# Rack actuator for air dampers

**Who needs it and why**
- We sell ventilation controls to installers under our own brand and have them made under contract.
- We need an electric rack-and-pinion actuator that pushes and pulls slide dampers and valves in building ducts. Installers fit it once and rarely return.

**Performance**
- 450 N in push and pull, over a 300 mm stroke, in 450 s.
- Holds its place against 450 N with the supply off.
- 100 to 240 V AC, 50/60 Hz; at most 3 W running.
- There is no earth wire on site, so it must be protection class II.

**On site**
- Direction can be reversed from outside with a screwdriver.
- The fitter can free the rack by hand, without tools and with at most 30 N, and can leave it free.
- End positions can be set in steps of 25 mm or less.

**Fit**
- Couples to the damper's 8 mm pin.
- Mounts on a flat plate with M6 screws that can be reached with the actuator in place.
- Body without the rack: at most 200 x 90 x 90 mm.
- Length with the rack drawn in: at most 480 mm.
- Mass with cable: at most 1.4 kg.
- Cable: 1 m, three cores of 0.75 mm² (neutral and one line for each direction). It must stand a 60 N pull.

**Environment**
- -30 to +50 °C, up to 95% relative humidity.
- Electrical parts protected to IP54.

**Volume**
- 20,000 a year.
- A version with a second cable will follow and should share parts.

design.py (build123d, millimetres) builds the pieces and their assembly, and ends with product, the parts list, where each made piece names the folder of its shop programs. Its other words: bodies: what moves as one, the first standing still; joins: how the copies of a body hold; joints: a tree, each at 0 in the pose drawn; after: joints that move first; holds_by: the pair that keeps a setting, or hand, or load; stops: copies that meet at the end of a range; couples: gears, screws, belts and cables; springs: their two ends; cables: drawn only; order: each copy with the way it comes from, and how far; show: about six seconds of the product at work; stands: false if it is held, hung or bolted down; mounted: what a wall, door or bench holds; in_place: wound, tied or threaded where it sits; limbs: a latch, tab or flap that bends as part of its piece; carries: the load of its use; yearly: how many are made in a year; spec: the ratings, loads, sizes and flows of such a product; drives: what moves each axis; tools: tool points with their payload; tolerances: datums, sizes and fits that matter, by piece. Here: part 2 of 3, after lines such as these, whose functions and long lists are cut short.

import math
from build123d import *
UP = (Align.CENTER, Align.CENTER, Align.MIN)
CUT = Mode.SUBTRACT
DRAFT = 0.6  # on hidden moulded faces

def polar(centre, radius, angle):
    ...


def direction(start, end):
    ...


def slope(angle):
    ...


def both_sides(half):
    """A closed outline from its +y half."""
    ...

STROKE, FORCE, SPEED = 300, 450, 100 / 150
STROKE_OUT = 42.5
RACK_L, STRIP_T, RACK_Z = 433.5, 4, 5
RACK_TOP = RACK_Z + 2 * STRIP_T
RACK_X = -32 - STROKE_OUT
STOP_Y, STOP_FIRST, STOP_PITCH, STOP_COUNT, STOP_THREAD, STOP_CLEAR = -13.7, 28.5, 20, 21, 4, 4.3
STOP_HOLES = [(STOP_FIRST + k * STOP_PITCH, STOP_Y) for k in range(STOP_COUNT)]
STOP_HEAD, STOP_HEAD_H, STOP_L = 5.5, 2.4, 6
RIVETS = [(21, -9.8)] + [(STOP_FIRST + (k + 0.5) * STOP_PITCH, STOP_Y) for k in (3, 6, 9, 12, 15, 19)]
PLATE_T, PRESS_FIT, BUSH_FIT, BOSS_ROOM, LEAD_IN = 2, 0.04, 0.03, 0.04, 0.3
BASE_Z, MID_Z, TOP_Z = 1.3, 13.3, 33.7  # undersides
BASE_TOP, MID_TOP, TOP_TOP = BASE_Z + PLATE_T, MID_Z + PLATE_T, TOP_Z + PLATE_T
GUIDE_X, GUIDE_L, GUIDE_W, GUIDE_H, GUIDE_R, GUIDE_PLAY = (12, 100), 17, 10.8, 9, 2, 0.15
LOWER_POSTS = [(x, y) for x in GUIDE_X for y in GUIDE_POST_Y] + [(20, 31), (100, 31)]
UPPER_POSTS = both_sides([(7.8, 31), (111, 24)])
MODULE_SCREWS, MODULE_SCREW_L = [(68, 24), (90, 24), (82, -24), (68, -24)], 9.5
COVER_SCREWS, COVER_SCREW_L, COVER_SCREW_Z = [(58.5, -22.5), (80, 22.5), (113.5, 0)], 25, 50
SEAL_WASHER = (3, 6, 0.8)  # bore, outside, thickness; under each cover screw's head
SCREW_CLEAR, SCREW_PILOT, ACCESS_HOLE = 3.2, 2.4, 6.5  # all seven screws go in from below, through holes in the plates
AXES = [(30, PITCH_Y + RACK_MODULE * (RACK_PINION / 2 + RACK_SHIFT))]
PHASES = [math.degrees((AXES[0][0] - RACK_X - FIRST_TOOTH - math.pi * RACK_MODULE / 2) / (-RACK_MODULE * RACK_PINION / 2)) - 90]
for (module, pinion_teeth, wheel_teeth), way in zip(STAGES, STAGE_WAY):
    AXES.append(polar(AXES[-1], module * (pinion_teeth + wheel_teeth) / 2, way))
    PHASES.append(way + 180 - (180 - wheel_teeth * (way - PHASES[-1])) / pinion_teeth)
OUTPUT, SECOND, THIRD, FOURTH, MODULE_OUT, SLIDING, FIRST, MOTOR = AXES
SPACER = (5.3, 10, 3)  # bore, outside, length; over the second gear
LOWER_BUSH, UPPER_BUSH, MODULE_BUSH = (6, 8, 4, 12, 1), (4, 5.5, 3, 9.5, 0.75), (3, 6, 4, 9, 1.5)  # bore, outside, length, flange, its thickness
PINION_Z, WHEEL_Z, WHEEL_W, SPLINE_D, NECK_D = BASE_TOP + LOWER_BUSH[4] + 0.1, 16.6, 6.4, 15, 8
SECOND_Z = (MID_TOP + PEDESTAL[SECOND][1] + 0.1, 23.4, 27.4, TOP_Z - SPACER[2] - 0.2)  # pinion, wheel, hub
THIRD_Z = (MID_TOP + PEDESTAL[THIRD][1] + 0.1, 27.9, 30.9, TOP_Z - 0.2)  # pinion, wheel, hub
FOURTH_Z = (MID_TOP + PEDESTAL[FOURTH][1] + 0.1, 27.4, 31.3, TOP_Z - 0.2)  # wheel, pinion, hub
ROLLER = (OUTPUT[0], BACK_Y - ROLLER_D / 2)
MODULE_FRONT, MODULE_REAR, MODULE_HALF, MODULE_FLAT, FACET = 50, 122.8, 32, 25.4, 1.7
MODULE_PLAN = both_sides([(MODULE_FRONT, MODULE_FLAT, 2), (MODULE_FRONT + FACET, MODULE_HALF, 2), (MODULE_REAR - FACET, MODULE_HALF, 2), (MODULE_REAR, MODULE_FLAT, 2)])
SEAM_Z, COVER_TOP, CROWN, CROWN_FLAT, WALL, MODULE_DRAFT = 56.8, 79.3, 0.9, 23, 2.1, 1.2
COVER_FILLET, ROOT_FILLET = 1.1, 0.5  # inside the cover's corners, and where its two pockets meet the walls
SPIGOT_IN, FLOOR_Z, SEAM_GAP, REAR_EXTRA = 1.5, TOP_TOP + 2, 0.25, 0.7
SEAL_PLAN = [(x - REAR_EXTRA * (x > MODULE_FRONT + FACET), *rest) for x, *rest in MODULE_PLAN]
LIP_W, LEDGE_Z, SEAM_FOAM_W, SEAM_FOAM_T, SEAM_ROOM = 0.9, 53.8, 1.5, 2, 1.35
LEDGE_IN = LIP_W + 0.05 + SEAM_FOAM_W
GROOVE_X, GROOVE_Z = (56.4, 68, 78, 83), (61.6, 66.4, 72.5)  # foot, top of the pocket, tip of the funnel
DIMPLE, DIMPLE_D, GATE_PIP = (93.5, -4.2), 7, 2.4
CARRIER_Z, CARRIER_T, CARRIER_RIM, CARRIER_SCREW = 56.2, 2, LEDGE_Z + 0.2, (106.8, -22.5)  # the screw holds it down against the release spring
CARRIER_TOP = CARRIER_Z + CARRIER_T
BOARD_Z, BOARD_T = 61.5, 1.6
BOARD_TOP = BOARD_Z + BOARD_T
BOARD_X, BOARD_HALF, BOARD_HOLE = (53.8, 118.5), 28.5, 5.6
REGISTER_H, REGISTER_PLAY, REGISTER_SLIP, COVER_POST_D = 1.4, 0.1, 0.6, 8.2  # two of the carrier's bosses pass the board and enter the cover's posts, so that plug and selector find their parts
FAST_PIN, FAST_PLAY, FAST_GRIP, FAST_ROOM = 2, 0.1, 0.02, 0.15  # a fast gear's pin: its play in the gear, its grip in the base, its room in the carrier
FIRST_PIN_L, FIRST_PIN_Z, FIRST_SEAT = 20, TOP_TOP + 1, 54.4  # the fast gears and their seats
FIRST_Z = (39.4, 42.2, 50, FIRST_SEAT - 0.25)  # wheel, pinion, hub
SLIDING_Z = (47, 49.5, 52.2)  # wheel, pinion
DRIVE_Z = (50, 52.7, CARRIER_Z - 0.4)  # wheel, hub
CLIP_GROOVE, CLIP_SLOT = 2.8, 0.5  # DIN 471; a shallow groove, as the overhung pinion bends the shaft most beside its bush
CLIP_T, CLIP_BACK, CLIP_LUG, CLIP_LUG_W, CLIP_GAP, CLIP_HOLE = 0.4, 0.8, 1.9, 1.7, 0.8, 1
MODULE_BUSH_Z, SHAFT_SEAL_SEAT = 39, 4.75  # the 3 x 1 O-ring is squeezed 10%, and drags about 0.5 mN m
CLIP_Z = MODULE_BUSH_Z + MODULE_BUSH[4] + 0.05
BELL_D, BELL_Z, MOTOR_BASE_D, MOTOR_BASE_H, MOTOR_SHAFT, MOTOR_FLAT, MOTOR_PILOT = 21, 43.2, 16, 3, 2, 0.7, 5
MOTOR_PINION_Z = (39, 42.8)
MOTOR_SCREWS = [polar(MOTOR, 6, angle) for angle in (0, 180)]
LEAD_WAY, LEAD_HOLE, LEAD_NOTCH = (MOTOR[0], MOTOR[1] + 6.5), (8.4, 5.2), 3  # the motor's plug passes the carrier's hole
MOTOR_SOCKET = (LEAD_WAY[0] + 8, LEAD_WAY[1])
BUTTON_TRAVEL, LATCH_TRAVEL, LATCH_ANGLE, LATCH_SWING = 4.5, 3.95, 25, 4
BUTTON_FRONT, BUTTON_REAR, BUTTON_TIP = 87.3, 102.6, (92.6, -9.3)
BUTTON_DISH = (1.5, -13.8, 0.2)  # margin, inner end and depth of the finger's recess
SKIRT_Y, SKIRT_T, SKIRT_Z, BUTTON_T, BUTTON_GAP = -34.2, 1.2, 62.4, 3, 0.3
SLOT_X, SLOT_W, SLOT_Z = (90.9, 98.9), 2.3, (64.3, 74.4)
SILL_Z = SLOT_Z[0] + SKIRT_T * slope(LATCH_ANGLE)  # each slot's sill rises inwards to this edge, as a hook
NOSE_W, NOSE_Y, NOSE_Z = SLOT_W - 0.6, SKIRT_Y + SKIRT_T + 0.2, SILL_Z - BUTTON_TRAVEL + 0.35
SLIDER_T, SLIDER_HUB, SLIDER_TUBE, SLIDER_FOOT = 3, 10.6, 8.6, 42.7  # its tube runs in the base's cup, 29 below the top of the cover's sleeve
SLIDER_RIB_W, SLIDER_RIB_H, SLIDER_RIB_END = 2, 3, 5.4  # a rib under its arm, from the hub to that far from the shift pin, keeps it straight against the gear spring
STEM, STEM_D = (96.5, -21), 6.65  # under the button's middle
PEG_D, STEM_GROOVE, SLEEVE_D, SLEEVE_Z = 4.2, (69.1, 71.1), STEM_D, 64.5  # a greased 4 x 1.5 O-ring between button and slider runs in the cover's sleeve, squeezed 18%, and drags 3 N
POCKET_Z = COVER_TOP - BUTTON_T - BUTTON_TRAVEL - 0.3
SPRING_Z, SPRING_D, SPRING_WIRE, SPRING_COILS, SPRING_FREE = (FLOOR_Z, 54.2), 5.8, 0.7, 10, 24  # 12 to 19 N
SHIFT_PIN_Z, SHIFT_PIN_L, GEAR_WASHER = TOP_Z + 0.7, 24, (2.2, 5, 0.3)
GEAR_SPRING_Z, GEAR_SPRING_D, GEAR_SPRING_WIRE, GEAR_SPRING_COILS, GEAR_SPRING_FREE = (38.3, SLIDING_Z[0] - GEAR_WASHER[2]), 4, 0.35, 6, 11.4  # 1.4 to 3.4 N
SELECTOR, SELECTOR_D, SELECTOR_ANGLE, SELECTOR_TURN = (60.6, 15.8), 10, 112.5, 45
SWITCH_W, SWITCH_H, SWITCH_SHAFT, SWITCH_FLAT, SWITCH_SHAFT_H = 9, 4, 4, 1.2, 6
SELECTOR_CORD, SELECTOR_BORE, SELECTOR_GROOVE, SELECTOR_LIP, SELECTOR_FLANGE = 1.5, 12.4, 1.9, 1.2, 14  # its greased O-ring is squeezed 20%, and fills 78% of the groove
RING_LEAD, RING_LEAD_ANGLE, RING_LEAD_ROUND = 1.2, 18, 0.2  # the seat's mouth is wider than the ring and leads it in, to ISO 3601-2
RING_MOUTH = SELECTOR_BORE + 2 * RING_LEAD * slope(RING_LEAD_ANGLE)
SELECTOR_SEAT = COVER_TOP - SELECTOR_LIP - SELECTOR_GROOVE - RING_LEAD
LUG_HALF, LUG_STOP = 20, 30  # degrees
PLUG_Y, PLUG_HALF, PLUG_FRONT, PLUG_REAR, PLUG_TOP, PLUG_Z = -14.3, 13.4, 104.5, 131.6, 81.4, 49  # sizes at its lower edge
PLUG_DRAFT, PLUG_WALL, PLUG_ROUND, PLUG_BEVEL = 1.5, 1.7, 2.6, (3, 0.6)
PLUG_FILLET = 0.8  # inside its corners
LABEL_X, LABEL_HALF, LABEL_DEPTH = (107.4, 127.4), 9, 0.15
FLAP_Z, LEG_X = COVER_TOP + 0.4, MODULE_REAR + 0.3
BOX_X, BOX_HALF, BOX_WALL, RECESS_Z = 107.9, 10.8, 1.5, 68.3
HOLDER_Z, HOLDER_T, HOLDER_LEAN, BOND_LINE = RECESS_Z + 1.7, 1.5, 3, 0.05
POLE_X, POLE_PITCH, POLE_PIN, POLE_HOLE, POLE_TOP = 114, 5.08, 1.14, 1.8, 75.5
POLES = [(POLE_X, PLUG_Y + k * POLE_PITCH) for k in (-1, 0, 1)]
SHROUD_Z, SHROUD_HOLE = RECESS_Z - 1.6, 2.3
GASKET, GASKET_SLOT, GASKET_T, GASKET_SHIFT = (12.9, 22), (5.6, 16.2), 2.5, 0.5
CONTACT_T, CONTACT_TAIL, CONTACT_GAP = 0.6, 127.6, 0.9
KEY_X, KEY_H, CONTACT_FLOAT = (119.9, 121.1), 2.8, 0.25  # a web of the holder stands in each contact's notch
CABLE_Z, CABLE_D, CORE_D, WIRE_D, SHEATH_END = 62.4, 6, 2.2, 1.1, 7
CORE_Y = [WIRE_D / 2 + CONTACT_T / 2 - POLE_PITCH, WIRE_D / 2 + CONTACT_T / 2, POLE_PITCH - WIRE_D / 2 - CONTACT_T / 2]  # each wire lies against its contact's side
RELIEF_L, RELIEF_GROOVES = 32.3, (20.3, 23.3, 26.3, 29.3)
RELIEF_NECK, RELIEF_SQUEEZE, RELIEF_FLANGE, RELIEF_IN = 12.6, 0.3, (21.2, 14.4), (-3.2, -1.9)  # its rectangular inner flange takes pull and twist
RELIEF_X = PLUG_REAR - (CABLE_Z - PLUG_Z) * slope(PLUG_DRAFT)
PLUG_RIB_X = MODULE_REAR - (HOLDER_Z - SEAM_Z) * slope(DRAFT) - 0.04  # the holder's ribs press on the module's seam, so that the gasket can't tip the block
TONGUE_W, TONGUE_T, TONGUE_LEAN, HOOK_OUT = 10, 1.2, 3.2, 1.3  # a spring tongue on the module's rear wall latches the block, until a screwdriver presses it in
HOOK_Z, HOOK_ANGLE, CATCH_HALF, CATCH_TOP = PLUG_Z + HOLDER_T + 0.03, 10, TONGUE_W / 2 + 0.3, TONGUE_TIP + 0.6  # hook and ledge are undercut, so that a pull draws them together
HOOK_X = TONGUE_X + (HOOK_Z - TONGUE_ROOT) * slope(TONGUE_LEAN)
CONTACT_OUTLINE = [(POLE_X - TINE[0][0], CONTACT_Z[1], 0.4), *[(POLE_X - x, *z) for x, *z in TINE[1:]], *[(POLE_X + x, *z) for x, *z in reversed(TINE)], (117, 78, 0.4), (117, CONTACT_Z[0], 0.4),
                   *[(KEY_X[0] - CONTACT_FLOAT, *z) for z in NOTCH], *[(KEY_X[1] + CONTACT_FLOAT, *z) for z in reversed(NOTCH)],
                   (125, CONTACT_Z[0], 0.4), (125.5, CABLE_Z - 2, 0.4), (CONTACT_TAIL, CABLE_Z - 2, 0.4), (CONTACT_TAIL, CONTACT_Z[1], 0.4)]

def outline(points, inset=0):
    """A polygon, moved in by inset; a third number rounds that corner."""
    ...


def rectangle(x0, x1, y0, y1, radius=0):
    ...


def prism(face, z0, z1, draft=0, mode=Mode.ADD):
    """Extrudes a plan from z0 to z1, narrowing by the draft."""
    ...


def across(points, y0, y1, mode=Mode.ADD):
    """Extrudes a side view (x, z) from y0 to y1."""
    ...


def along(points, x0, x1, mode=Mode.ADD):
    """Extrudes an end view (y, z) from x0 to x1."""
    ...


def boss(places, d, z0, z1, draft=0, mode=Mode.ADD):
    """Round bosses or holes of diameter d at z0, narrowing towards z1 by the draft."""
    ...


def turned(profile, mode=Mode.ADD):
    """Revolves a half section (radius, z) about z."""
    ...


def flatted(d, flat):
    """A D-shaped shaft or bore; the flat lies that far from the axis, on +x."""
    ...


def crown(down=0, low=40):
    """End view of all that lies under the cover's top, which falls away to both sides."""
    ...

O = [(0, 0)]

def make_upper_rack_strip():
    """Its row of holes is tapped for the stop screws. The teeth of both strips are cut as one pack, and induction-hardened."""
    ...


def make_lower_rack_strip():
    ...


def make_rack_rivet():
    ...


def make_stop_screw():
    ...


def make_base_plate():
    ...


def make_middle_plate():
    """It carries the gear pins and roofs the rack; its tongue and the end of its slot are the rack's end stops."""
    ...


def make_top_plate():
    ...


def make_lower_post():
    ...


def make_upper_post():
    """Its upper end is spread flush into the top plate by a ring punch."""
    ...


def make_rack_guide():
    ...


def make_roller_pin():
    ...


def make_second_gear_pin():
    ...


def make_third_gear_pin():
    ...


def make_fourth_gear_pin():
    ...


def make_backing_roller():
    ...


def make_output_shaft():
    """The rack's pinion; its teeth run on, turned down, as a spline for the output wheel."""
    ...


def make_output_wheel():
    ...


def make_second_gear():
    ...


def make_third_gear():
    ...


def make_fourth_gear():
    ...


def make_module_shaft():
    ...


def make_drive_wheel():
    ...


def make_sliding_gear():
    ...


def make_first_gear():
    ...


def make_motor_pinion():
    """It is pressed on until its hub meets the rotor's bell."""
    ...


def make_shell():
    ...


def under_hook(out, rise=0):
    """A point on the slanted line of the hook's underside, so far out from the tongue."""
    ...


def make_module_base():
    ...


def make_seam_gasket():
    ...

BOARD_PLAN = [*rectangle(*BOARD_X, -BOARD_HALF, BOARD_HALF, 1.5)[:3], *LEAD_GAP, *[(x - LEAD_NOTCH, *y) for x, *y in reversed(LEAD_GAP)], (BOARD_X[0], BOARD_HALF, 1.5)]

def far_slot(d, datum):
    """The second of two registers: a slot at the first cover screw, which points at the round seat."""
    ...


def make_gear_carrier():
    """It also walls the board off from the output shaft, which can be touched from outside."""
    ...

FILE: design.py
def make_board():
    with BuildPart() as board:
        prism(outline(BOARD_PLAN), 0, BOARD_T)
        boss(COVER_SCREWS[1:], BOARD_HOLE, 0, BOARD_T, mode=CUT)
        prism(far_slot(BOARD_HOLE, COVER_SCREWS[2]), 0, BOARD_T, mode=CUT)
        boss([STEM], STEM_D + 1, 0, BOARD_T, mode=CUT)
        boss(POLES, POLE_HOLE, 0, BOARD_T, mode=CUT)
    return board.part


def button_plan(edge):
    """The button seen from above, out to y = edge."""
    (x, y), run = BUTTON_TIP, (edge - SKIRT_Y) / (BUTTON_TIP[1] - SKIRT_Y)
    return [(BUTTON_FRONT + (x - BUTTON_FRONT) * run, edge), (BUTTON_REAR, edge), (BUTTON_REAR, y, 1.5), (x, y, 1.5)]


def recess_plan():
    return rectangle(BOX_X - 0.3, MODULE_REAR + 5, PLUG_Y - BOX_HALF - 0.3, PLUG_Y + BOX_HALF + 0.3, 1.8)


def pin_slot(inset=0):
    w, l = (size / 2 - inset for size in GASKET_SLOT)
    return outline(rectangle(POLE_X - w, POLE_X + w, PLUG_Y - l, PLUG_Y + l, 1 - inset))


def under_nose():
    """End view of a nose's underside, from inside the cover's wall out to its tip."""
    return [(y, NOSE_Z + (y - NOSE_Y) * slope(LATCH_ANGLE)) for y in (-31, NOSE_Y)]


def selector_seat():
    """The room for the selector's flange, the O-ring's lead-in and bore, and the hole in the cover's top."""
    flange, bore, hole, roof = SELECTOR_FLANGE / 2 + 0.2, SELECTOR_BORE / 2, SELECTOR_D / 2 + 0.15, COVER_TOP - SELECTOR_LIP
    with BuildPart() as seat:
        turned([(0, SELECTOR_SEAT - 2), (flange, SELECTOR_SEAT - 2), (flange, SELECTOR_SEAT), (RING_MOUTH / 2, SELECTOR_SEAT, RING_LEAD_ROUND),
                (bore, SELECTOR_SEAT + RING_LEAD, 5 * RING_LEAD_ROUND), (bore, roof), (hole, roof), (hole, COVER_TOP), (0, COVER_TOP)])
    return seat.part


def make_cover():
    with BuildPart() as room:
        prism(outline([corner[:2] for corner in SEAL_PLAN], LEDGE_IN), LEDGE_Z + SEAM_ROOM, COVER_TOP, MODULE_DRAFT)
        along(crown(WALL), 45, 130, Mode.INTERSECT)
        fillet([e for e in room.edges() if e.bounding_box().max.Z > SEAM_Z and not (e.length > 60 and abs(e.center().Y) < MODULE_FLAT)], COVER_FILLET)
        for plan, floor in ((outline(button_plan(-40), -BUTTON_GAP - 1.8), POCKET_Z), (outline(recess_plan(), -1.9), RECESS_Z)):
            prism(plan, COVER_TOP, floor - 1.7, 1, CUT)
            fillet(room.edges(Select.NEW), ROOT_FILLET)
        prism(outline(rectangle(BUTTON_REAR, BOX_X, PLUG_Y - BOX_HALF, BUTTON_TIP[1])), COVER_TOP, POCKET_Z + 2, mode=CUT)
    with BuildPart() as cover:
        prism(outline(MODULE_PLAN), SEAM_Z + SEAM_GAP, COVER_TOP + 1, MODULE_DRAFT)
        along(crown(), 45, 130, Mode.INTERSECT)
        fillet([e for e in cover.edges() if e.bounding_box().min.Z > COVER_TOP - 2 and not (e.length > 60 and abs(e.center().Y) < MODULE_FLAT)], 0.8)
        prism(outline(SEAL_PLAN, LIP_W + 0.2), SEAM_Z + SEAM_GAP, LEDGE_Z + SEAM_ROOM, 1)  # the tongue
        add(room.part, mode=CUT)
        seat = BOARD_TOP + REGISTER_H + 0.3
        boss(COVER_SCREWS, COVER_POST_D, COVER_TOP - WALL + 0.2, BOARD_TOP, DRAFT)  # these posts clamp the board
        boss(COVER_SCREWS[1:], BOARD_HOLE, BOARD_TOP, seat, mode=CUT)
        prism(far_slot(BOARD_HOLE, COVER_SCREWS[2]), BOARD_TOP, seat, mode=CUT)
        boss(COVER_SCREWS, SCREW_PILOT, seat, COVER_TOP - WALL, 0.5, CUT)
        prism(outline(button_plan(-40), -BUTTON_GAP - 0.1), COVER_TOP + 0.5, POCKET_Z, 1, CUT)
        boss([STEM], SLEEVE_D + 2.6, POCKET_Z - 1, SLEEVE_Z, 1)
        boss([STEM], SLEEVE_D, POCKET_Z, SLEEVE_Z, mode=CUT)
        boss([STEM], SLEEVE_D + 0.5, SLEEVE_Z, SLEEVE_Z + 0.5, 30, CUT)
        prism(outline(recess_plan(), -0.1), COVER_TOP + 0.5, RECESS_Z, DRAFT, CUT)
        prism(pin_slot(), RECESS_Z, RECESS_Z - 2, mode=CUT)
        loft([pin_slot(inset).moved(Pos(0, 0, z)) for inset, z in ((0, RECESS_Z - 0.7), (-0.6, RECESS_Z))], ruled=True, mode=CUT)
        across(rectangle(POLE_X + GASKET[0] / 2 + GASKET_SHIFT + 0.1, MODULE_REAR - 0.5, RECESS_Z - 0.5, RECESS_Z + 1.1), PLUG_Y - 6, PLUG_Y + 6)  # keeps the gasket in its recess
        # Selector: seat of its 10 x 1.5 O-ring, with a lead-in, and two stops that stand clear of its flange
        boss([SELECTOR], SELECTOR_BORE + 2, COVER_TOP - 1, SELECTOR_SEAT)
        for side in (1, -1):
            stop = side * (SELECTOR_TURN / 2 + LUG_HALF + 0.3)
            prism(outline([polar(SELECTOR, r, stop + side * a) for r, a in ((6.9, 0), (9.4, 0), (9.4, LUG_STOP), (6.9, LUG_STOP))]), COVER_TOP - WALL + 0.1, SELECTOR_SEAT - 1.5)
        with Locations(SELECTOR):
            add(selector_seat(), mode=CUT)
        # Grooves for clip-on accessories, on both sides
        foot, pocket, tip = GROOVE_Z
        grooves = lambda out: [(x, side * (MODULE_HALF + out)) for x in GROOVE_X for side in (1, -1)]
        boss(grooves(1.2), 6.4, COVER_TOP, tip, 13, CUT)
        boss(grooves(0.9), 3.2, tip + 3, foot + 1, mode=CUT)
        boss(grooves(0.4), 2.8, pocket - 1, foot, mode=CUT)
        boss(grooves(0.4), 2.8, pocket - 1, pocket, 30, CUT)
        # Two pegs guide the button's skirt and keep it on; each runs down into a nose that the skirt can hook under
        for x in SLOT_X:
            low, high = SILL_Z + 0.3, SLOT_Z[1] - BUTTON_TRAVEL - 0.5
            along([(-MODULE_HALF - 1, SEAM_Z), (0.17 - MODULE_HALF, SEAM_Z), (0.12 - MODULE_HALF, low), (-MODULE_HALF - 1, low)], x - NOSE_W / 2, x + NOSE_W / 2, CUT)  # way of the mould's finger
            along([*under_nose(), (NOSE_Y, low), (SKIRT_Y + 0.6, low), (SKIRT_Y + 0.6, low + 1), (NOSE_Y + 0.2, high), (-31, high)], x - NOSE_W / 2, x + NOSE_W / 2)
        with Locations((*DIMPLE, COVER_TOP)):
            Cone(DIMPLE_D / 2 - 1.5, DIMPLE_D / 2, 0.6, align=(Align.CENTER, Align.CENTER, Align.MAX), mode=CUT)
        boss([DIMPLE], GATE_PIP, COVER_TOP - 0.6, COVER_TOP)
    return cover.part


# ---- Release
def skirt_slot():
    """End view of a slot in the skirt, with its slanted sill."""
    inner = SKIRT_Y + SKIRT_T + 0.5
    return [(SKIRT_Y, SLOT_Z[0]), (inner, SLOT_Z[0] + (inner - SKIRT_Y) * slope(LATCH_ANGLE)), (inner, SLOT_Z[1]), (SKIRT_Y, SLOT_Z[1])]


def make_release_button():
    inner, root, (margin, dish_end, dish_depth) = SKIRT_Y + SKIRT_T, COVER_TOP - BUTTON_T, BUTTON_DISH
    front = lambda y: button_plan(y)[0][0] + margin
    with BuildPart() as button:
        prism(outline(button_plan(SKIRT_Y)), root, COVER_TOP)
        along([(SKIRT_Y, SKIRT_Z), (inner, SKIRT_Z), (inner + 0.13, root), (SKIRT_Y, root)], BUTTON_FRONT, BUTTON_REAR)
        across([(BUTTON_FRONT, COVER_TOP), (BUTTON_FRONT, root), (BUTTON_FRONT + 0.6, SKIRT_Z, 1.2), (BUTTON_REAR - 0.5, SKIRT_Z, 1.2), (BUTTON_REAR, root), (BUTTON_REAR, COVER_TOP)], -40, 0, Mode.INTERSECT)
        along([(SKIRT_Y, 55), (0, 55), (0, COVER_TOP), (-CROWN_FLAT, COVER_TOP, 12), (SKIRT_Y, COVER_TOP - CROWN, 1)], 80, 110, Mode.INTERSECT)
        edge = -CROWN_FLAT - 1.5
        prism(outline([(front(edge), edge), (BUTTON_REAR - margin, edge), (BUTTON_REAR - margin, dish_end, 0.8), (front(dish_end), dish_end, 0.8)]), COVER_TOP, COVER_TOP - dish_depth, mode=CUT)
        for x in SLOT_X:
            along(skirt_slot(), x - SLOT_W / 2, x + SLOT_W / 2, CUT)
        boss([STEM], SLEEVE_D - 0.15, root, STEM_GROOVE[1], 0.55)
        boss([STEM], PEG_D - 0.08, root, STEM_GROOVE[1], mode=CUT)
    return button.part


def make_release_slider():
    """It slides in the base's cup and the cover's sleeve; the eye at the end of its arm lies loose round the shift pin and pushes the sliding gear down."""
    arm_z, top = CARRIER_Z - SLIDER_T, COVER_TOP - BUTTON_T
    way, hub_z = direction(SLIDING, STEM), arm_z - SLIDER_RIB_H
    strip = lambda start, half: outline([polar(end, half, way + turn) for end, turn in ((start, 90), (start, -90), (STEM, -90), (STEM, 90))])
    with BuildPart() as slider:
        prism(strip(SLIDING, 3), arm_z, CARRIER_Z, 1)
        prism(strip(polar(SLIDING, SLIDER_RIB_END, way), SLIDER_RIB_W / 2), arm_z, hub_z, 1)
        boss([STEM], SLIDER_HUB, arm_z, CARRIER_Z, 1)
        boss([STEM], SLIDER_HUB, arm_z, hub_z, 1)
        boss([SLIDING], 6.4, arm_z, CARRIER_Z, 1)
        boss([SLIDING], 4.8, arm_z, SLIDING_Z[2])
        boss([STEM], SLIDER_TUBE, hub_z, SLIDER_FOOT, 0.5)
        boss([STEM], STEM_D, CARRIER_Z, STEM_GROOVE[0], 0.5)
        boss([STEM], PEG_D, STEM_GROOVE[0], top - 0.6)
        boss([STEM], PEG_D, top - 0.6, top, 30)
        boss([STEM], SPRING_D + 0.55, SLIDER_FOOT, SPRING_Z[1], 0.5, CUT)
        boss([STEM], 3.2, SPRING_Z[1], STEM_GROOVE[0] - 2, 0.55, CUT)
        boss([STEM], 1.6, top, STEM_GROOVE[1], 0.55, CUT)
        boss([SLIDING], FAST_PIN + 0.8, SLIDING_Z[2], CARRIER_Z, DRAFT, CUT)
    return slider.part


def make_release_spring():
    return make_sleeve(SPRING_D - 2 * SPRING_WIRE, SPRING_D, SPRING_Z[1] - SPRING_Z[0])


def make_gear_spring():
    return make_sleeve(GEAR_SPRING_D - 2 * GEAR_SPRING_WIRE, GEAR_SPRING_D, GEAR_SPRING_Z[1] - GEAR_SPRING_Z[0])


def make_selector():
    """Its own z = 0 is its top face, and its arrow points along +x."""
    seat, foot = SELECTOR_SEAT - COVER_TOP + 0.05, BOARD_TOP + SWITCH_H + 0.2 - COVER_TOP + 0.1
    lug = SELECTOR_TURN / 2 - SELECTOR_ANGLE
    with BuildPart() as knob:
        boss(O, SELECTOR_D + 0.05, seat, 0, DRAFT)
        boss(O, RING_MOUTH - 0.3, seat, seat + RING_LEAD, RING_LEAD_ANGLE)  # this collar keeps the O-ring off the lead-in
        boss(O, SELECTOR_FLANGE, seat - 1.4, seat)
        prism(outline([polar((0, 0), r, lug + a) for r, a in ((5, -LUG_HALF), (8.8, -LUG_HALF), (8.8, LUG_HALF), (5, LUG_HALF))]), seat - 1.4, seat)
        boss(O, 7.4, seat - 1.4, foot, 1)
        prism(flatted(SWITCH_SHAFT + 0.45, SWITCH_FLAT + 0.2), foot, -2.4, DRAFT, CUT)  # it floats on the switch's shaft
        prism(outline(both_sides([(-3.3, 0.55), (0.8, 0.55), (0.8, 1.6), (3.6, 0.2)])), 0, -1.2, mode=CUT)
    return knob.part


# ---- Connector block
def leg_front(z):
    return LEG_X + (HOLDER_Z - z) * slope(HOLDER_LEAN)


def before_leg():
    """Side view of the room that the module takes under the block's flap."""
    return [(90, 30), (leg_front(30), 30), (leg_front(FLAP_Z), FLAP_Z), (90, FLAP_Z)]


def under_leg():
    """Side view of the room under the block's leg, whose rear edge is rounded."""
    return [(90, 30), (150, 30), (150, PLUG_Z + 8), (PLUG_REAR + 2.4, PLUG_Z + 8), (PLUG_REAR - 0.6, PLUG_Z, PLUG_ROUND), (90, PLUG_Z)]


def cable_slot(top, inset=0):
    """End view of the slot through which the bend relief goes up into the block."""
    half = lambda z: RELIEF_NECK / 2 - inset + (CABLE_Z - z) * slope(HOLDER_LEAN + 0.2)
    return [(PLUG_Y + side * half(z), z) for side, z in ((-1, PLUG_Z), (1, PLUG_Z), (1, top), (-1, top))]


def relief_hole():
    with Locations(Location((RELIEF_X - 3, PLUG_Y, CABLE_Z), (0, 90, 0))):
        Cylinder(RELIEF_NECK / 2, 4, align=UP, mode=CUT)


def make_connector_block():
    y0, y1, rim, (bevel, fall) = PLUG_Y - PLUG_HALF, PLUG_Y + PLUG_HALF, HOLDER_Z + HOLDER_T, PLUG_BEVEL
    lean = (PLUG_TOP - PLUG_Z) * slope(PLUG_DRAFT)
    with BuildPart() as inside:
        prism(outline(box_room(0, LEG_X + 4)), rim, FLAP_Z, DRAFT)
        for front, top in ((LEG_X + 1, FLAP_Z), (LEG_X - 2, rim)):
            prism(outline(rectangle(front, PLUG_REAR - PLUG_WALL, y0 + PLUG_WALL, y1 - PLUG_WALL)), PLUG_Z, top, PLUG_DRAFT)
        fillet([e for e in inside.edges() if e.bounding_box().max.Z > rim + 1], PLUG_FILLET)
    with BuildPart() as block:
        prism(outline([(PLUG_FRONT, y0, 3.8), (PLUG_REAR, y0, 2.8), (PLUG_REAR, y1, 2.8), (PLUG_FRONT, y1, 3.8)]), PLUG_Z, PLUG_TOP, PLUG_DRAFT)
        fillet(block.edges().group_by(Axis.Z)[-1], 1)
        across([(90, 40), (PLUG_REAR + 1, 40), (PLUG_REAR - lean + 0.05, PLUG_TOP + 0.02, PLUG_ROUND), (90, PLUG_TOP + 0.02)], y0 - 1, y1 + 1, Mode.INTERSECT)
        for edge, way in ((y0, 1), (y1, -1)):
            along([(edge + way * lean, PLUG_TOP - fall), (edge + way * (lean + 2 * bevel), PLUG_TOP + fall), (edge + way * lean, PLUG_TOP + fall)], PLUG_FRONT, PLUG_REAR, CUT)
        prism(outline(rectangle(*LABEL_X, PLUG_Y - LABEL_HALF, PLUG_Y + LABEL_HALF, 1.2)), PLUG_TOP, PLUG_TOP - LABEL_DEPTH, mode=CUT)
        for room in (before_leg(), under_leg()):
            across(room, y0 - 1, y1 + 1, CUT)
        prism(outline(rectangle(BOX_X, LEG_X + 3, PLUG_Y - BOX_HALF, PLUG_Y + BOX_HALF, 1.5)), FLAP_Z, rim, DRAFT)
        add(inside.part, mode=CUT)
        along(cable_slot(CABLE_Z), RELIEF_X - 3, PLUG_REAR + 1, CUT)
        relief_hole()
    return block.part


def make_contact_holder():
    """It takes the contacts and the bend relief from above, in the open; then the block goes over it, bonded and sealed along their lapped seam."""
    top, low, half, rear = HOLDER_Z + HOLDER_T, PLUG_Z + HOLDER_T, PLUG_HALF - PLUG_WALL - BOND_LINE, PLUG_REAR - PLUG_WALL - BOND_LINE
    with BuildPart() as shutter:
        across([(RELIEF_X - 1.9, PLUG_Z), (PLUG_REAR, PLUG_Z), (RELIEF_X, CABLE_Z), (RELIEF_X - 1.7, CABLE_Z)], PLUG_Y - half, PLUG_Y + half)
        along(cable_slot(CABLE_Z - 3.2, BOND_LINE), RELIEF_X - 3, PLUG_REAR + 1, Mode.INTERSECT)
        relief_hole()
    with BuildPart() as lap:
        prism(outline(box_room(BOND_LINE, LEG_X + 1, PLUG_FILLET)), top, top + 2, DRAFT)
        prism(outline(box_room(BOND_LINE + 1, LEG_X + 2)), top, top + 2, mode=CUT)
    with BuildPart() as holder:
        across([(leg_front(PLUG_Z), PLUG_Z), (rear, PLUG_Z), (rear, low), (leg_front(low) + HOLDER_T, low), (leg_front(top) + HOLDER_T, top), (leg_front(top), top)], PLUG_Y - half, PLUG_Y + half)
        prism(outline(rectangle(HOOK_X - 0.5, HOOK_X + HOOK_OUT + 0.2 + HOLDER_T, PLUG_Y - CATCH_HALF - HOLDER_T, PLUG_Y + PLUG_HALF)), low, CATCH_TOP + HOLDER_T, 1)
        prism(outline(rectangle(BOX_X, rear, PLUG_Y - half, PLUG_Y + half, PLUG_FILLET)), PLUG_Z, top, PLUG_DRAFT, Mode.INTERSECT)
        add(shutter.part)
        across(under_leg(), PLUG_Y - PLUG_HALF, PLUG_Y + PLUG_HALF, CUT)
        prism(outline([(BOX_X, PLUG_Y - BOX_HALF, 1.5), (LEG_X + 1, PLUG_Y - BOX_HALF), (LEG_X + 1, PLUG_Y + BOX_HALF), (BOX_X, PLUG_Y + BOX_HALF, 1.5)]), HOLDER_Z, top)
        add(lap.part)
        for side in (1, -1):
            for _, y in POLES:
                prism(outline(rectangle(117.5, 123.5, *sorted((y + side * (CONTACT_T / 2 + 0.12), y + side * 1.7)))), top, top + KEY_H)
            y = PLUG_Y + side * 8.5  # two ribs bear on the module's wall
            prism(outline(rectangle(PLUG_RIB_X, leg_front(PLUG_Z) + 0.5, y - 0.85, y + 0.85)), HOLDER_Z, PLUG_Z, DRAFT)
        for _, y in POLES:
            prism(outline(rectangle(*KEY_X, y - 1, y + 1)), top, top + KEY_H)
        # The shroud locates the block in the cover, and its funnels find the pins
        prism(pin_slot(0.1), HOLDER_Z, SHROUD_Z + 0.7)
        loft([pin_slot(inset).moved(Pos(0, 0, z)) for inset, z in ((0.6, SHROUD_Z), (0.1, SHROUD_Z + 0.7))], ruled=True)
        boss(POLES, SHROUD_HOLE, top, SHROUD_Z, -DRAFT, CUT)
        boss(POLES, SHROUD_HOLE + 0.9, SHROUD_Z, SHROUD_Z + 1, 25, CUT)
        across(hook_catch(), PLUG_Y - CATCH_HALF, PLUG_Y + PLUG_HALF, CUT)  # it runs out to one side, where the block's wall shuts it
        across(rectangle(LEG_X, HOOK_X + 0.05, PLUG_Z, CATCH_TOP), PLUG_Y - CATCH_HALF, PLUG_Y + CATCH_HALF, CUT)
    return holder.part


def box_room(inset, rear, *radius):
    """Plan of the room round the forks; a radius rounds its two front corners."""
    front, half = BOX_X + BOX_WALL + inset, BOX_HALF - BOX_WALL - inset
    return [(front, PLUG_Y - half, *radius), (rear, PLUG_Y - half), (rear, PLUG_Y + half), (front, PLUG_Y + half, *radius)]


def hook_catch():
    """Side view of the recess that takes the tongue's hook; its ledge slants like the hook's underside."""
    ledge = [under_hook(out, -0.03) for out in (0.05, HOOK_OUT + 0.2)]
    return ledge + [(x, CATCH_TOP) for x, _ in reversed(ledge)]


def make_contact():
    """A flat fork that grips one pin of the board; a core is welded to its tail before it goes into the holder."""
    with BuildPart() as contact:
        prism(outline(CONTACT_OUTLINE), 0, CONTACT_T)
    return contact.part


def make_plug_gasket():
    with BuildPart() as gasket:
        with BuildSketch():
            with Locations((GASKET_SHIFT, 0)):
                RectangleRounded(*GASKET, 1.6)
            RectangleRounded(*GASKET_SLOT, 1, mode=CUT)
        extrude(amount=GASKET_T)
    return gasket.part


def make_mains_cable():
    """The cable's end, along x from the block's rear face; the three cores leave the sheath and part inside the bend relief."""
    with BuildPart() as cable:
        with BuildSketch(Plane.YZ.offset(SHEATH_END)):
            Circle(CABLE_D / 2)
        extrude(amount=RELIEF_L + 3 - SHEATH_END)
        for y, angle in zip(CORE_Y, (210, 90, 330)):
            stations = ((SHEATH_END, polar((0, 0), 1.6, angle)), (0, (y, 0)), (RELIEF_IN[0] - 0.1, (y, 0)))
            add(Solid.make_loft([Wire.make_circle(CORE_D / 2, Plane((x, *place), x_dir=(0, 1, 0), z_dir=(1, 0, 0))) for x, place in stations], ruled=True))
    return cable.part


def make_bend_relief():
    """Moulded on to the cable, where it fuses with the sheath and embeds the cores; its neck is squeezed in the block's wall, between two flanges."""
    neck, (inside, wall), (w, h) = (RELIEF_NECK + RELIEF_SQUEEZE) / 2, RELIEF_IN, RELIEF_FLANGE
    skin = [(wall, neck), (0, neck), (0, 8), (0.8, 7.9), (2.6, 6.6, 2), (4.6, 6.4), (5, 6.9), (6.2, 6.8), (8, 6.2), (RELIEF_L, 5.3, 0.8)]
    cable = make_mains_cable()
    with BuildPart() as grooves:
        for x in RELIEF_GROOVES:
            revolve(outline([(x - 0.8, 7), (x - 0.5, 4.1), (x + 0.5, 4.1), (x + 0.8, 7)]), Axis.X)
        along([(-1.2, 0), (-0.7, -8), (0.7, -8), (1.2, 0), (0.7, 8), (-0.7, 8)], 0, RELIEF_L, CUT)
    with BuildPart() as relief:
        revolve(outline([(wall, 0), *skin, (RELIEF_L, 0)]), Axis.X)
        along([(-w / 2, 0), (0.2 - w / 2, -h / 2, 1), (w / 2 - 0.2, -h / 2, 1), (w / 2, 0), (w / 2 - 0.2, h / 2, 1), (0.2 - w / 2, h / 2, 1)], inside, wall)
        add(grooves.part, mode=CUT)
        add(cable, mode=CUT)
    return relief.part


# ---- Bought parts
def make_sleeve(bore, d, length):
    with BuildPart() as sleeve:
        boss(O, d, 0, length)
        boss(O, bore, 0, length, mode=CUT)
    return sleeve.part


def make_dowel(d, length):
    """ISO 8734."""
    with BuildPart() as pin:
        boss(O, d, 0, length)
        chamfer(pin.edges().filter_by(GeomType.CIRCLE), 0.2)
    return pin.part


def make_bush(bore, d, length, flange, t):
    """The flange seats on z = 0, and the body goes down; it is sold oversize for an H7 seat."""
    r = (d + BUSH_FIT) / 2
    with BuildPart() as bush:
        turned([(bore / 2, t - length), (r - 0.2, t - length), (r, t - length + 0.2), (r, 0), (flange / 2, 0), (flange / 2, t), (bore / 2 + 0.3, t), (bore / 2, t - 0.3)])
    return bush.part


def make_pan_screw(d, length, head, height, point):
    """ISO 7045, or with a long point for plastics; cross recess."""
    with BuildPart() as screw:
        turned([(0, -length), (0.1 * d if point > d / 2 else 0.38 * d, -length), (d / 2, point - length), (d / 2, 0), (head / 2, 0), (head / 2, height, 0.5 * height), (0, height)])
        for w, l in ((0.22 * d, d), (d, 0.22 * d)):
            prism(outline(rectangle(-w / 2, w / 2, -l / 2, l / 2)), height, 0.4 * height, mode=CUT)
    return screw.part


def make_o_ring(bore, cord):
    with BuildPart() as ring:
        Torus((bore + cord) / 2, cord / 2)
    return ring.part


def make_circlip():
    """DIN 471, sprung into its groove; the ring thins towards its two lugs."""
    inner, lug_x, hanging = CLIP_GROOVE / 2, (CLIP_GAP + CLIP_LUG_W) / 2, (Align.CENTER, Align.MAX)
    hole_y = -math.sqrt((inner + CLIP_LUG - CLIP_HOLE) ** 2 - lug_x ** 2)
    with BuildPart() as clip:
        with BuildSketch() as ring:
            with Locations((0, 0.2 * CLIP_BACK)):
                Circle(inner + 0.8 * CLIP_BACK)
            with Locations((-lug_x, -0.6 * inner), (lug_x, -0.6 * inner)):
                Rectangle(CLIP_LUG_W, inner + CLIP_LUG, align=hanging)
            Circle(inner + CLIP_LUG, mode=Mode.INTERSECT)
            Circle(inner, mode=CUT)
            Rectangle(CLIP_GAP, inner + 2 * CLIP_LUG, align=hanging, mode=CUT)
            fillet(ring.vertices(), 0.15 * CLIP_BACK)
            with Locations((-lug_x, hole_y), (lug_x, hole_y)):
                Circle(CLIP_HOLE / 2, mode=CUT)
        extrude(amount=CLIP_T)
    return clip.part

def make_motor_stator():
    """Base, bearing tube and wound stack; it hangs from its mounting face, z = 0."""
    low = BELL_Z - CARRIER_Z
    with BuildPart() as stator:
        boss(O, MOTOR_BASE_D, 0, -MOTOR_BASE_H)
        boss(O, MOTOR_PILOT, 0, 1.5)
        boss(O, 6, -MOTOR_BASE_H, low + 1.3)
        boss(O, BELL_D - 4.6, low + 2.2, low + 8.2)
        boss(O, MOTOR_SHAFT + 0.04, 0.5, low, mode=CUT)
        boss([(x - MOTOR[0], y - MOTOR[1]) for x, y in MOTOR_SCREWS], 2, 0, 0.2 - MOTOR_BASE_H, mode=CUT)
    return stator.part


def make_motor_rotor():
    """Bell with its magnet ring, and the shaft with a flat."""
    low, r, end = BELL_Z - CARRIER_Z, BELL_D / 2, MOTOR_PINION_Z[0] - CARRIER_Z - 0.2
    with BuildPart() as rotor:
        turned([(0, low), (r, low, 0.8), (r, -MOTOR_BASE_H - 0.4), (r - 0.7, -MOTOR_BASE_H - 0.4), (r - 0.7, low + 8.4), (r - 2, low + 8.4), (r - 2, low + 2), (r - 0.7, low + 2), (r - 0.7, low + 0.8),
                (2.5, low + 0.8), (2.5, low + 1.2), (MOTOR_SHAFT / 2, low + 1.2), (MOTOR_SHAFT / 2, 0.3), (0, 0.3)])
        prism(flatted(MOTOR_SHAFT, MOTOR_FLAT), end, low)
    return rotor.part


def make_switch_body():
    with BuildPart() as body:
        Box(SWITCH_W, SWITCH_W, SWITCH_H, align=UP)
        boss(O, SWITCH_SHAFT + 0.06, 1, SWITCH_H, mode=CUT)
        boss(O, SWITCH_SHAFT + 2.2, 0.95, 2.05, mode=CUT)
    return body.part


def make_switch_rotor():
    with BuildPart() as rotor:
        boss(O, SWITCH_SHAFT + 2, 1, 2)
        boss(O, SWITCH_SHAFT, 2, SWITCH_H + 0.15)
        prism(flatted(SWITCH_SHAFT, SWITCH_FLAT), SWITCH_H, SWITCH_H + SWITCH_SHAFT_H)
    return rotor.part


def make_pin_strip():
    with BuildPart() as strip:
        Box(4, 3 * POLE_PITCH - 0.4, 3, align=UP)
        with Locations(*[(0, y - PLUG_Y, -3) for _, y in POLES]):
            Box(POLE_PIN, POLE_PIN, POLE_TOP - BOARD_TOP + 3, align=UP)
        chamfer(strip.edges().group_by(Axis.Z)[-1], 0.35)
    return strip.part


def make_motor_socket():
    """JST B3B-PH-K."""
    with BuildPart() as socket:
        Box(4.5, 7.9, 6, align=UP)
        prism(outline(rectangle(-1.75, 1.75, -3.45, 3.45)), 1.5, 6, mode=CUT)
        prism(outline(rectangle(1.7, 2.3, -1.5, 1.5)), 2.5, 6, mode=CUT)
    return socket.part


def make_motor_plug():
    """JST PHR-3, with its key."""
    with BuildPart() as plug:
        prism(outline(rectangle(-1.77, 1.77, -3.45, 3.45)), 1.5, 6)
        prism(outline(rectangle(-2.25, 2.25, -3.9, 3.9)), 6.05, 8)
        prism(outline(rectangle(-1.5, 2.2, -1.4, 1.4)), 2.7, 7)
    return plug.part


def on_axis(k, z):
    """The place of the train's k-th shaft, turned into mesh."""
    return Location((*AXES[k], z), (0, 0, PHASES[k]))


if __name__ == "__main__":
    rivet, stop_screw, guide, contact = make_rack_rivet(), make_stop_screw(), make_rack_guide(), make_contact()
    lower_post, upper_post = make_lower_post(), make_upper_post()
    module_screw, cover_screw = (make_pan_screw(2.9, length, 5.5, 2.4, 2.3) for length in (MODULE_SCREW_L, COVER_SCREW_L))
    motor_screw, seal_washer = make_pan_screw(2, 4, 4, 1.6, 0.24), make_sleeve(*SEAL_WASHER)
    assembly = Compound(children=[
        Location() * make_base_plate(),  # Base plate-1
        Location((0, 0, MID_Z)) * make_middle_plate(),  # Middle plate-1
        Location((0, 0, TOP_Z)) * make_top_plate(),  # Top plate-1
        *[Location((x, y, BASE_TOP)) * lower_post for x, y in LOWER_POSTS],  # Lower post
        *[Location((x, y, MID_TOP)) * upper_post for x, y in UPPER_POSTS],  # Upper post
        *[Location((x, 0, BASE_TOP)) * guide for x in GUIDE_X],  # Rack guide
        Location((*ROLLER, BASE_TOP)) * make_roller_pin(),  # Roller pin-1
        Location((*ROLLER, BASE_TOP + 0.1)) * make_backing_roller(),  # Backing roller-1
        Location((RACK_X, 0, RACK_Z)) * make_lower_rack_strip(),  # Lower rack strip-1
        Location((RACK_X, 0, RACK_Z + STRIP_T)) * make_upper_rack_strip(),  # Upper rack strip-1
        *[Location((RACK_X + x, y, RACK_Z)) * rivet for x, y in RIVETS],  # Rack rivet
        *[Location((RACK_X + x, y, RACK_TOP)) * stop_screw for x, y in (STOP_HOLES[0], STOP_HOLES[-1])],  # Stop screw
        Location((*OUTPUT, BASE_TOP)) * make_bush(*LOWER_BUSH),  # Lower bush-1
        Location((*OUTPUT, TOP_Z), (180, 0, 0)) * make_bush(*UPPER_BUSH),  # Upper bush-1
        on_axis(0, 0) * make_output_shaft(),  # Output pinion shaft-1
        on_axis(0, WHEEL_Z) * make_output_wheel(),  # Output wheel-1
        Location((*SECOND, MID_TOP)) * make_second_gear_pin(),  # Second gear pin-1
        Location((*THIRD, MID_TOP)) * make_third_gear_pin(),  # Third gear pin-1
        Location((*FOURTH, MID_TOP)) * make_fourth_gear_pin(),  # Fourth gear pin-1
        Location((*SECOND, SECOND_Z[3] + 0.1)) * make_sleeve(*SPACER),  # Second gear spacer-1
        on_axis(1, SECOND_Z[0]) * make_second_gear(),  # Second gear-1
        on_axis(2, THIRD_Z[0]) * make_third_gear(),  # Third gear-1
        on_axis(3, FOURTH_Z[0]) * make_fourth_gear(),  # Fourth gear-1
        Location() * make_shell(),  # Gearbox shell-1
        Location() * make_module_base(),  # Module base-1
        *[Location((x, y, TOP_Z), (180, 0, 0)) * module_screw for x, y in MODULE_SCREWS],  # Module screw
        Location((*MODULE_OUT, 35.8)) * make_o_ring(3, 1),  # Shaft seal-1
        Location((*MODULE_OUT, MODULE_BUSH_Z)) * make_bush(*MODULE_BUSH),  # Module bush-1
        on_axis(4, 0) * make_module_shaft(),  # Module pinion shaft-1
        Location((*MODULE_OUT, CLIP_Z + (CLIP_SLOT - CLIP_T) / 2)) * make_circlip(),  # Shaft clip-1
        on_axis(4, DRIVE_Z[0]) * make_drive_wheel(),  # Drive wheel-1
        on_axis(5, SLIDING_Z[0]) * make_sliding_gear(),  # Sliding gear-1
        Location((*FIRST, FIRST_PIN_Z)) * make_dowel(FAST_PIN, FIRST_PIN_L),  # First gear pin-1
        on_axis(6, FIRST_Z[0]) * make_first_gear(),  # First gear-1
        on_axis(7, MOTOR_PINION_Z[0]) * make_motor_pinion(),  # Motor pinion-1
        on_axis(7, CARRIER_Z) * make_motor_rotor(),  # Motor rotor-1
        Location((*MOTOR, CARRIER_Z)) * make_motor_stator(),  # Motor stator-1
        *[Location((x, y, CARRIER_TOP)) * motor_screw for x, y in MOTOR_SCREWS],  # Motor screw
        Location((*STEM, SPRING_Z[0])) * make_release_spring(),  # Release spring-1
        Location() * make_release_slider(),  # Release slider-1
        Location((*SLIDING, SHIFT_PIN_Z)) * make_dowel(FAST_PIN, SHIFT_PIN_L),  # Shift pin-1
        Location((*SLIDING, GEAR_SPRING_Z[0])) * make_gear_spring(),  # Gear spring-1
        Location((*SLIDING, GEAR_SPRING_Z[1])) * make_sleeve(*GEAR_WASHER),  # Gear washer-1
        Location() * make_release_button(),  # Release button-1
        Location((*STEM, sum(STEM_GROOVE) / 2)) * make_o_ring(4, 1.5),  # Button seal-1
        Location() * make_gear_carrier(),  # Gear carrier-1
        Location((*CARRIER_SCREW, CARRIER_TOP)) * module_screw,  # Carrier screw-1
        Location((0, 0, LEDGE_Z)) * make_seam_gasket(),  # Seam gasket-1
        Location((0, 0, BOARD_Z)) * make_board(),  # Board-1
        Location((POLE_X, PLUG_Y, BOARD_TOP)) * make_pin_strip(),  # Mains pin strip-1
        Location((*MOTOR_SOCKET, BOARD_TOP)) * make_motor_socket(),  # Motor socket-1
        Location((*MOTOR_SOCKET, BOARD_TOP)) * make_motor_plug(),  # Motor plug-1
        Location((*SELECTOR, BOARD_TOP)) * make_switch_body(),  # Direction switch-1
        Location((*SELECTOR, BOARD_TOP), (0, 0, SELECTOR_ANGLE)) * make_switch_rotor(),  # Direction switch rotor-1
        Location((*SELECTOR, COVER_TOP - 0.1), (0, 0, SELECTOR_ANGLE)) * make_selector(),  # Selector-1
        Location((*SELECTOR, SELECTOR_SEAT + RING_LEAD + SELECTOR_GROOVE / 2)) * make_o_ring(SELECTOR_D, SELECTOR_CORD),  # Selector seal-1
        Location() * make_cover(),  # Cover-1
        *[Location((x, y, COVER_SCREW_Z), (180, 0, 0)) * seal_washer for x, y in COVER_SCREWS],  # Sealing washer
        *[Location((x, y, COVER_SCREW_Z - SEAL_WASHER[2]), (180, 0, 0)) * cover_screw for x, y in COVER_SCREWS],  # Cover screw
        Location((POLE_X, PLUG_Y, RECESS_Z)) * make_plug_gasket(),  # Plug gasket-1
        Location() * make_connector_block(),  # Connector block-1
        Location() * make_contact_holder(),  # Contact holder-1
        *[Location((0, y + CONTACT_T / 2, 0), (90, 0, 0)) * contact for _, y in POLES],  # Contact
        Location((RELIEF_X, PLUG_Y, CABLE_Z)) * make_bend_relief(),  # Bend relief-1
        Location((RELIEF_X, PLUG_Y, CABLE_Z)) * make_mains_cable(),  # Mains cable-1
    ])


def copies(name, count):
    return [f"{name}-{k + 1}" for k in range(count)]


def made(name, material, finish, **more):
    return {name: {"folder": name.lower().replace(" ", "_"), "material": material, "finish": finish, **more}}


def bought(name, what, finish, material=None, grams=None, **more):
    return {name: {"bought": what, "finish": finish, **({"material": material, "grams": grams} if material else {}), **more}}


def dowel(name, d, length):
    return bought(name, f"hardened dowel pin {d} m6 x {length}, steel, ISO 8734", "ground steel", "hardened steel, 60 HRC", round(0.00616 * d * d * length, 1))


def bush(name, kind, size, material, finish, grams):
    return bought(name, "flanged bush {} x {} x {}, flange {} x {}, {}".format(*size, kind), finish, material, grams)


def put(*names, way=(0, 0, 1), travel=40):
    return {"put": [n if n[0] == "@" or n[-1].isdigit() else n + "-1" for n in names], "from": list(way), "travel": travel}


def core(y):
    """The stripped end of one core, from its insulation to its weld on the contact."""
    return [["frame", [x, PLUG_Y + y, CABLE_Z], [-1, 0, 0]] for x in (RELIEF_X + RELIEF_IN[0] - 0.1, CONTACT_TAIL - 1.8)]


def motor_lead(k):
    """One phase, from the stator's base up through carrier and board, and over into the plug."""
    (x, y), top = LEAD_WAY, BOARD_TOP + 8
    return [["frame", [x, y + k * 1.2, CARRIER_Z], [0, 0, 1]], ["frame", [x, y + k * 2, top], [0, 0, 1]],
            ["frame", [(x + MOTOR_SOCKET[0]) / 2, y + k * 2, top + 4], [1, 0, 0]], ["frame", [MOTOR_SOCKET[0], y + k * 2, top], [0, 0, -1]]]


BELOW = (0, 0, -1)
STRIPS = ["Lower rack strip-1", "Upper rack strip-1"]
GREY, BLACK = "#868d94 plastic", "#26282a plastic"
MOTOR_NAME = "brushless outrunner motor 1606, sensorless, 12 V, 1 W, 350 rpm/V, 4.5 mN m at 2130 rpm, detent torque 1.0 to 1.2 mN m, shaft 2"
SWITCH_NAME = "rotary switch for boards, 2 positions with detent, 45 degrees, 30 V 0.1 A"
SHAFTS = ["output", "second gear", "third gear", "fourth gear", "module shaft", "sliding gear", "first gear", "rotor"]
MESHES = [("Second gear-1", "Output wheel-1"), ("Third gear-1", "Second gear-1"), ("Fourth gear-1", "Third gear-1"), ("Module pinion shaft-1", "Fourth gear-1"),
          ("Sliding gear-1", "Drive wheel-1"), ("First gear-1", "Sliding gear-1"), ("Motor pinion-1", "First gear-1")]
GEAR_Z = [WHEEL_Z, SECOND_Z[1], THIRD_Z[1], FOURTH_Z[1], MODULE_BUSH_Z, SLIDING_Z[1], FIRST_Z[1], BELL_Z + 5]
LATCH_ROOT = COVER_TOP - BUTTON_T

product = {
    "name": "Linear rack actuator for air dampers, 450 N, 300 mm",
    "yearly": 20000,
    "pieces": {
        **made("Base plate", "galvanised steel DX51D", "zinc steel"),
        **made("Middle plate", "structural steel S355", "blackened steel"),
        **made("Top plate", "galvanised steel DX51D", "zinc steel"),
        **made("Lower post", "cold-heading steel C10C", "zinc steel", set=True),
        **made("Upper post", "cold-heading steel C10C", "zinc steel", set=True),
        **made("Rack guide", "sintered steel", "dark steel"),
        **made("Roller pin", "case-hardening steel 16MnCr5", "blackened steel"),
        **made("Second gear pin", "case-hardening steel 16MnCr5", "blackened steel"),
        **made("Third gear pin", "case-hardening steel 16MnCr5", "blackened steel"),
        **made("Fourth gear pin", "case-hardening steel 16MnCr5", "blackened steel"),
        **made("Backing roller", "sintered steel", "dark steel"),
        **made("Lower rack strip", "steel C45", "blackened steel"),
        **made("Upper rack strip", "steel C45", "blackened steel"),
        **made("Rack rivet", "cold-heading steel C10C", "blackened steel", set=True),
        **made("Output pinion shaft", "case-hardening steel 16MnCr5", "blackened steel"),
        **made("Output wheel", "sintered steel", "dark steel"),
        **made("Second gear", "sintered steel", "dark steel"),
        **made("Third gear", "alloy steel 42CrMo4", "dark steel"),
        **made("Fourth gear", "alloy steel 42CrMo4", "dark steel"),
        **made("Gearbox shell", "PC-ABS V0", GREY),
        **made("Module base", "PC-ABS V0", "#838a8b plastic"),
        **made("Module pinion shaft", "stainless steel 303", "stainless steel"),
        **made("Drive wheel", "acetal (POM)", "white plastic"),
        **made("Sliding gear", "PA6", "#d9cfa8 plastic"),
        **made("First gear", "acetal (POM)", "white plastic"),
        **made("Motor pinion", "PA6", "#d9cfa8 plastic"),
        **made("Release spring", "stainless steel 304", "stainless steel"),
        **made("Release slider", "acetal (POM)", "white plastic"),
        **made("Gear spring", "stainless steel 304", "stainless steel"),
        **made("Release button", "PC-ABS V0", BLACK),
        **made("Gear carrier", "PBT-GF30 V0", BLACK),
        **made("Board", "FR4", "green"),
        **made("Selector", "PC-ABS V0", BLACK),
        **made("Cover", "PC-ABS V0", "#f0571f plastic"),
        **made("Plug gasket", "foam", "black rubber"),  # closed-cell EPDM
        **made("Connector block", "PC-ABS V0", BLACK),
        **made("Contact holder", "PC-ABS V0", BLACK),
        **made("Contact", "phosphor bronze", "tin", flexible=True),
        **made("Bend relief", "TPE", "#33383a plastic"),
        **bought("Stop screw", "screw M4 x 6, small head 5.5, hexalobular T15, 8.8, zinc plated, thread lock", "zinc steel", "steel 8.8", 1,
                 threads=[{"male": True, "d": 4, "pitch": 0.7, "from": [0, 0, 0], "to": [0, 0, -STOP_L]}]),
        **dowel("Shift pin", FAST_PIN, SHIFT_PIN_L),
        **dowel("First gear pin", FAST_PIN, FIRST_PIN_L),
        **bush("Lower bush", "iglidur GFM-0608-04", LOWER_BUSH, "iglidur G, filled polyamide", "#45484b plastic", 0.2),
        **bush("Upper bush", "iglidur GFM-0405-03", UPPER_BUSH, "iglidur G, filled polyamide", "#45484b plastic", 0.1),
        **bush("Module bush", "sintered, ISO 2795", MODULE_BUSH, "sintered bronze SINT-A50, oil-soaked", "bronze", 0.9),
        **bought("Second gear spacer", "round spacer, bore {}, outside {}, {} long, nylon".format(*SPACER), "white plastic", "PA6", 0.2),
        **bought("Gear washer", "ISO7089 M2", "stainless steel"),
        **bought("Seam gasket", f"closed-cell EPDM foam cord {SEAM_FOAM_W} x {SEAM_FOAM_T}, spliced into a ring", "black rubber", "foam", 0.3),
        **bought("Mains cable", "mains cable 3 x 0.75 mm2, 300/500 V, halogen-free TPE sheath", "#3b4443 rubber", "TPE and copper", 2),
        **bought("Carrier screw", "TAPPING 2.9x9.5", "zinc steel"),
        **bought("Module screw", "TAPPING 2.9x9.5", "zinc steel"),
        **bought("Motor screw", "ISO7045 M2x4", "zinc steel"),  # set with thread lock
        **bought("Cover screw", "TAPPING 2.9x25", "zinc steel"),
        **bought("Sealing washer", "sealing washer {} x {} x {}, polyamide".format(*SEAL_WASHER), "white plastic", "PA6", 0.02),
        **bought("Shaft clip", "shaft circlip DIN 471 3 x 0.4, groove 2.8 x 0.5", "blackened steel", "spring steel", 0.03, flexible=True),
        **bought("Shaft seal", "ORING 3x1", "black rubber"),
        **bought("Button seal", "ORING 4x1.5", "black rubber"),
        **bought("Selector seal", "ORING 10x1.5", "black rubber"),
        **bought("Motor stator", MOTOR_NAME, "copper", "copper on silicon steel", 13,
                 threads=[{"male": False, "d": 2, "pitch": 0.4, "from": [x - MOTOR[0], 0, 0], "to": [x - MOTOR[0], 0, 0.2 - MOTOR_BASE_H]} for x, _ in MOTOR_SCREWS]),
        **bought("Motor rotor", MOTOR_NAME, "zinc steel", "steel and bonded magnet", 8.5),
        **bought("Direction switch", SWITCH_NAME, BLACK, "PBT", 0.6),
        **bought("Direction switch rotor", SWITCH_NAME, "white plastic", "acetal", 0.2),
        **bought("Mains pin strip", "pin strip connector, 3 poles, 5.08 mm pitch, 250 V 6 A", BLACK, "PA66 V0 and tinned brass", 0.8),
        **bought("Motor socket", "JST B3B-PH-K connector socket, 3 poles, 2 mm pitch, 2 A", "white plastic", "PA66 V0", 0.2),
        **bought("Motor plug", "JST PHR-3 connector plug, 3 poles, 2 mm pitch, 2 A", "white plastic", "PA66 V0", 0.2),
    },
    "bodies": {
        "frame": ["Base plate-1"],
        "rack": STRIPS + copies("Rack rivet", len(RIVETS)) + copies("Stop screw", 2),
        "roller": ["Backing roller-1"],
        "output": ["Output pinion shaft-1", "Output wheel-1"],
        "second gear": ["Second gear-1"],
        "third gear": ["Third gear-1"],
        "fourth gear": ["Fourth gear-1"],
        "module shaft": ["Module pinion shaft-1", "Drive wheel-1", "Shaft clip-1"],
        "release": ["Release slider-1", "Release button-1", "Button seal-1"],
        "sliding gear": ["Sliding gear-1", "Gear washer-1"],
        "first gear": ["First gear-1"],
        "rotor": ["Motor rotor-1", "Motor pinion-1"],
        "selector": ["Selector-1", "Direction switch rotor-1"],
    },
    "joins": [
        *[[post, plate, "stake"] for post in copies("Lower post", len(LOWER_POSTS)) for plate in ("Base plate-1", "Middle plate-1")],
        *[[post, plate, "stake"] for post in copies("Upper post", len(UPPER_POSTS)) for plate in ("Middle plate-1", "Top plate-1")],
        *[[rivet, strip, "stake"] for rivet in copies("Rack rivet", len(RIVETS)) for strip in STRIPS],
        *[[f"{piece}-1", f"{seat}-1", how] for piece, seat, how in (
            ("Roller pin", "Base plate", "press"), ("Lower bush", "Base plate", "press"), ("Upper bush", "Top plate", "press"),
            ("Second gear pin", "Middle plate", "press"), ("Third gear pin", "Middle plate", "press"), ("Fourth gear pin", "Middle plate", "press"),
            ("Output wheel", "Output pinion shaft", "press"), ("Module bush", "Module base", "press"),
            ("Drive wheel", "Module pinion shaft", "press"), ("Motor pinion", "Motor rotor", "press"),
            ("Shift pin", "Module base", "press"), ("First gear pin", "Module base", "press"), ("Release button", "Release slider", "press"),
            ("Mains pin strip", "Board", "solder"), ("Motor socket", "Board", "solder"), ("Direction switch", "Board", "solder"),
            ("Motor plug", "Motor socket", "press"),
            ("Bend relief", "Mains cable", "overmould"),
            ("Contact holder", "Connector block", "glue"),  # polyurethane, in one unbroken bead that also runs round the bend relief's neck
            ("Contact holder", "Module base", "snap"))],
    ],
    "joints": [
        {"name": "stroke", "type": "slide", "on": "frame", "moves": "rack", "at": [OUTPUT[0], STOP_Y, RACK_Z + STRIP_T], "axis": [-1, 0, 0], "range": [-STROKE_OUT, STROKE - STROKE_OUT]},
        {"name": "release", "type": "slide", "on": "frame", "moves": "release", "at": [*STEM, CARRIER_Z], "axis": [0, 0, -1], "range": [0, BUTTON_TRAVEL]},
        *[{"name": name, "type": "hinge", "on": "release" if axis == SLIDING else "frame", "moves": name, "at": [*axis, z], "axis": [0, 0, 1]} for name, axis, z in zip(SHAFTS, AXES, GEAR_Z)],
        {"name": "roller", "type": "hinge", "on": "frame", "moves": "roller", "at": [*ROLLER, RACK_Z + STRIP_T], "axis": [0, 0, 1]},
        {"name": "direction", "type": "hinge", "on": "frame", "moves": "selector", "at": [*SELECTOR, SELECTOR_SEAT], "axis": [0, 0, -1], "range": [0, SELECTOR_TURN],
         "holds_by": ["Direction switch rotor-1", "Direction switch-1"]},
    ],
    "stops": [
        {"joint": "stroke", "at": -STROKE_OUT, "between": ["Stop screw-1", "Middle plate-1"]},
        {"joint": "stroke", "at": STROKE - STROKE_OUT, "between": ["Stop screw-2", "Middle plate-1"]},
        {"joint": "release", "at": 0, "between": ["Release slider-1", "Gear carrier-1"]},
        {"joint": "release", "at": BUTTON_TRAVEL, "between": ["Release slider-1", "Module base-1"]},
        {"joint": "direction", "at": 0, "between": ["Selector-1", "Cover-1"]},
        {"joint": "direction", "at": SELECTOR_TURN, "between": ["Selector-1", "Cover-1"]},
    ],
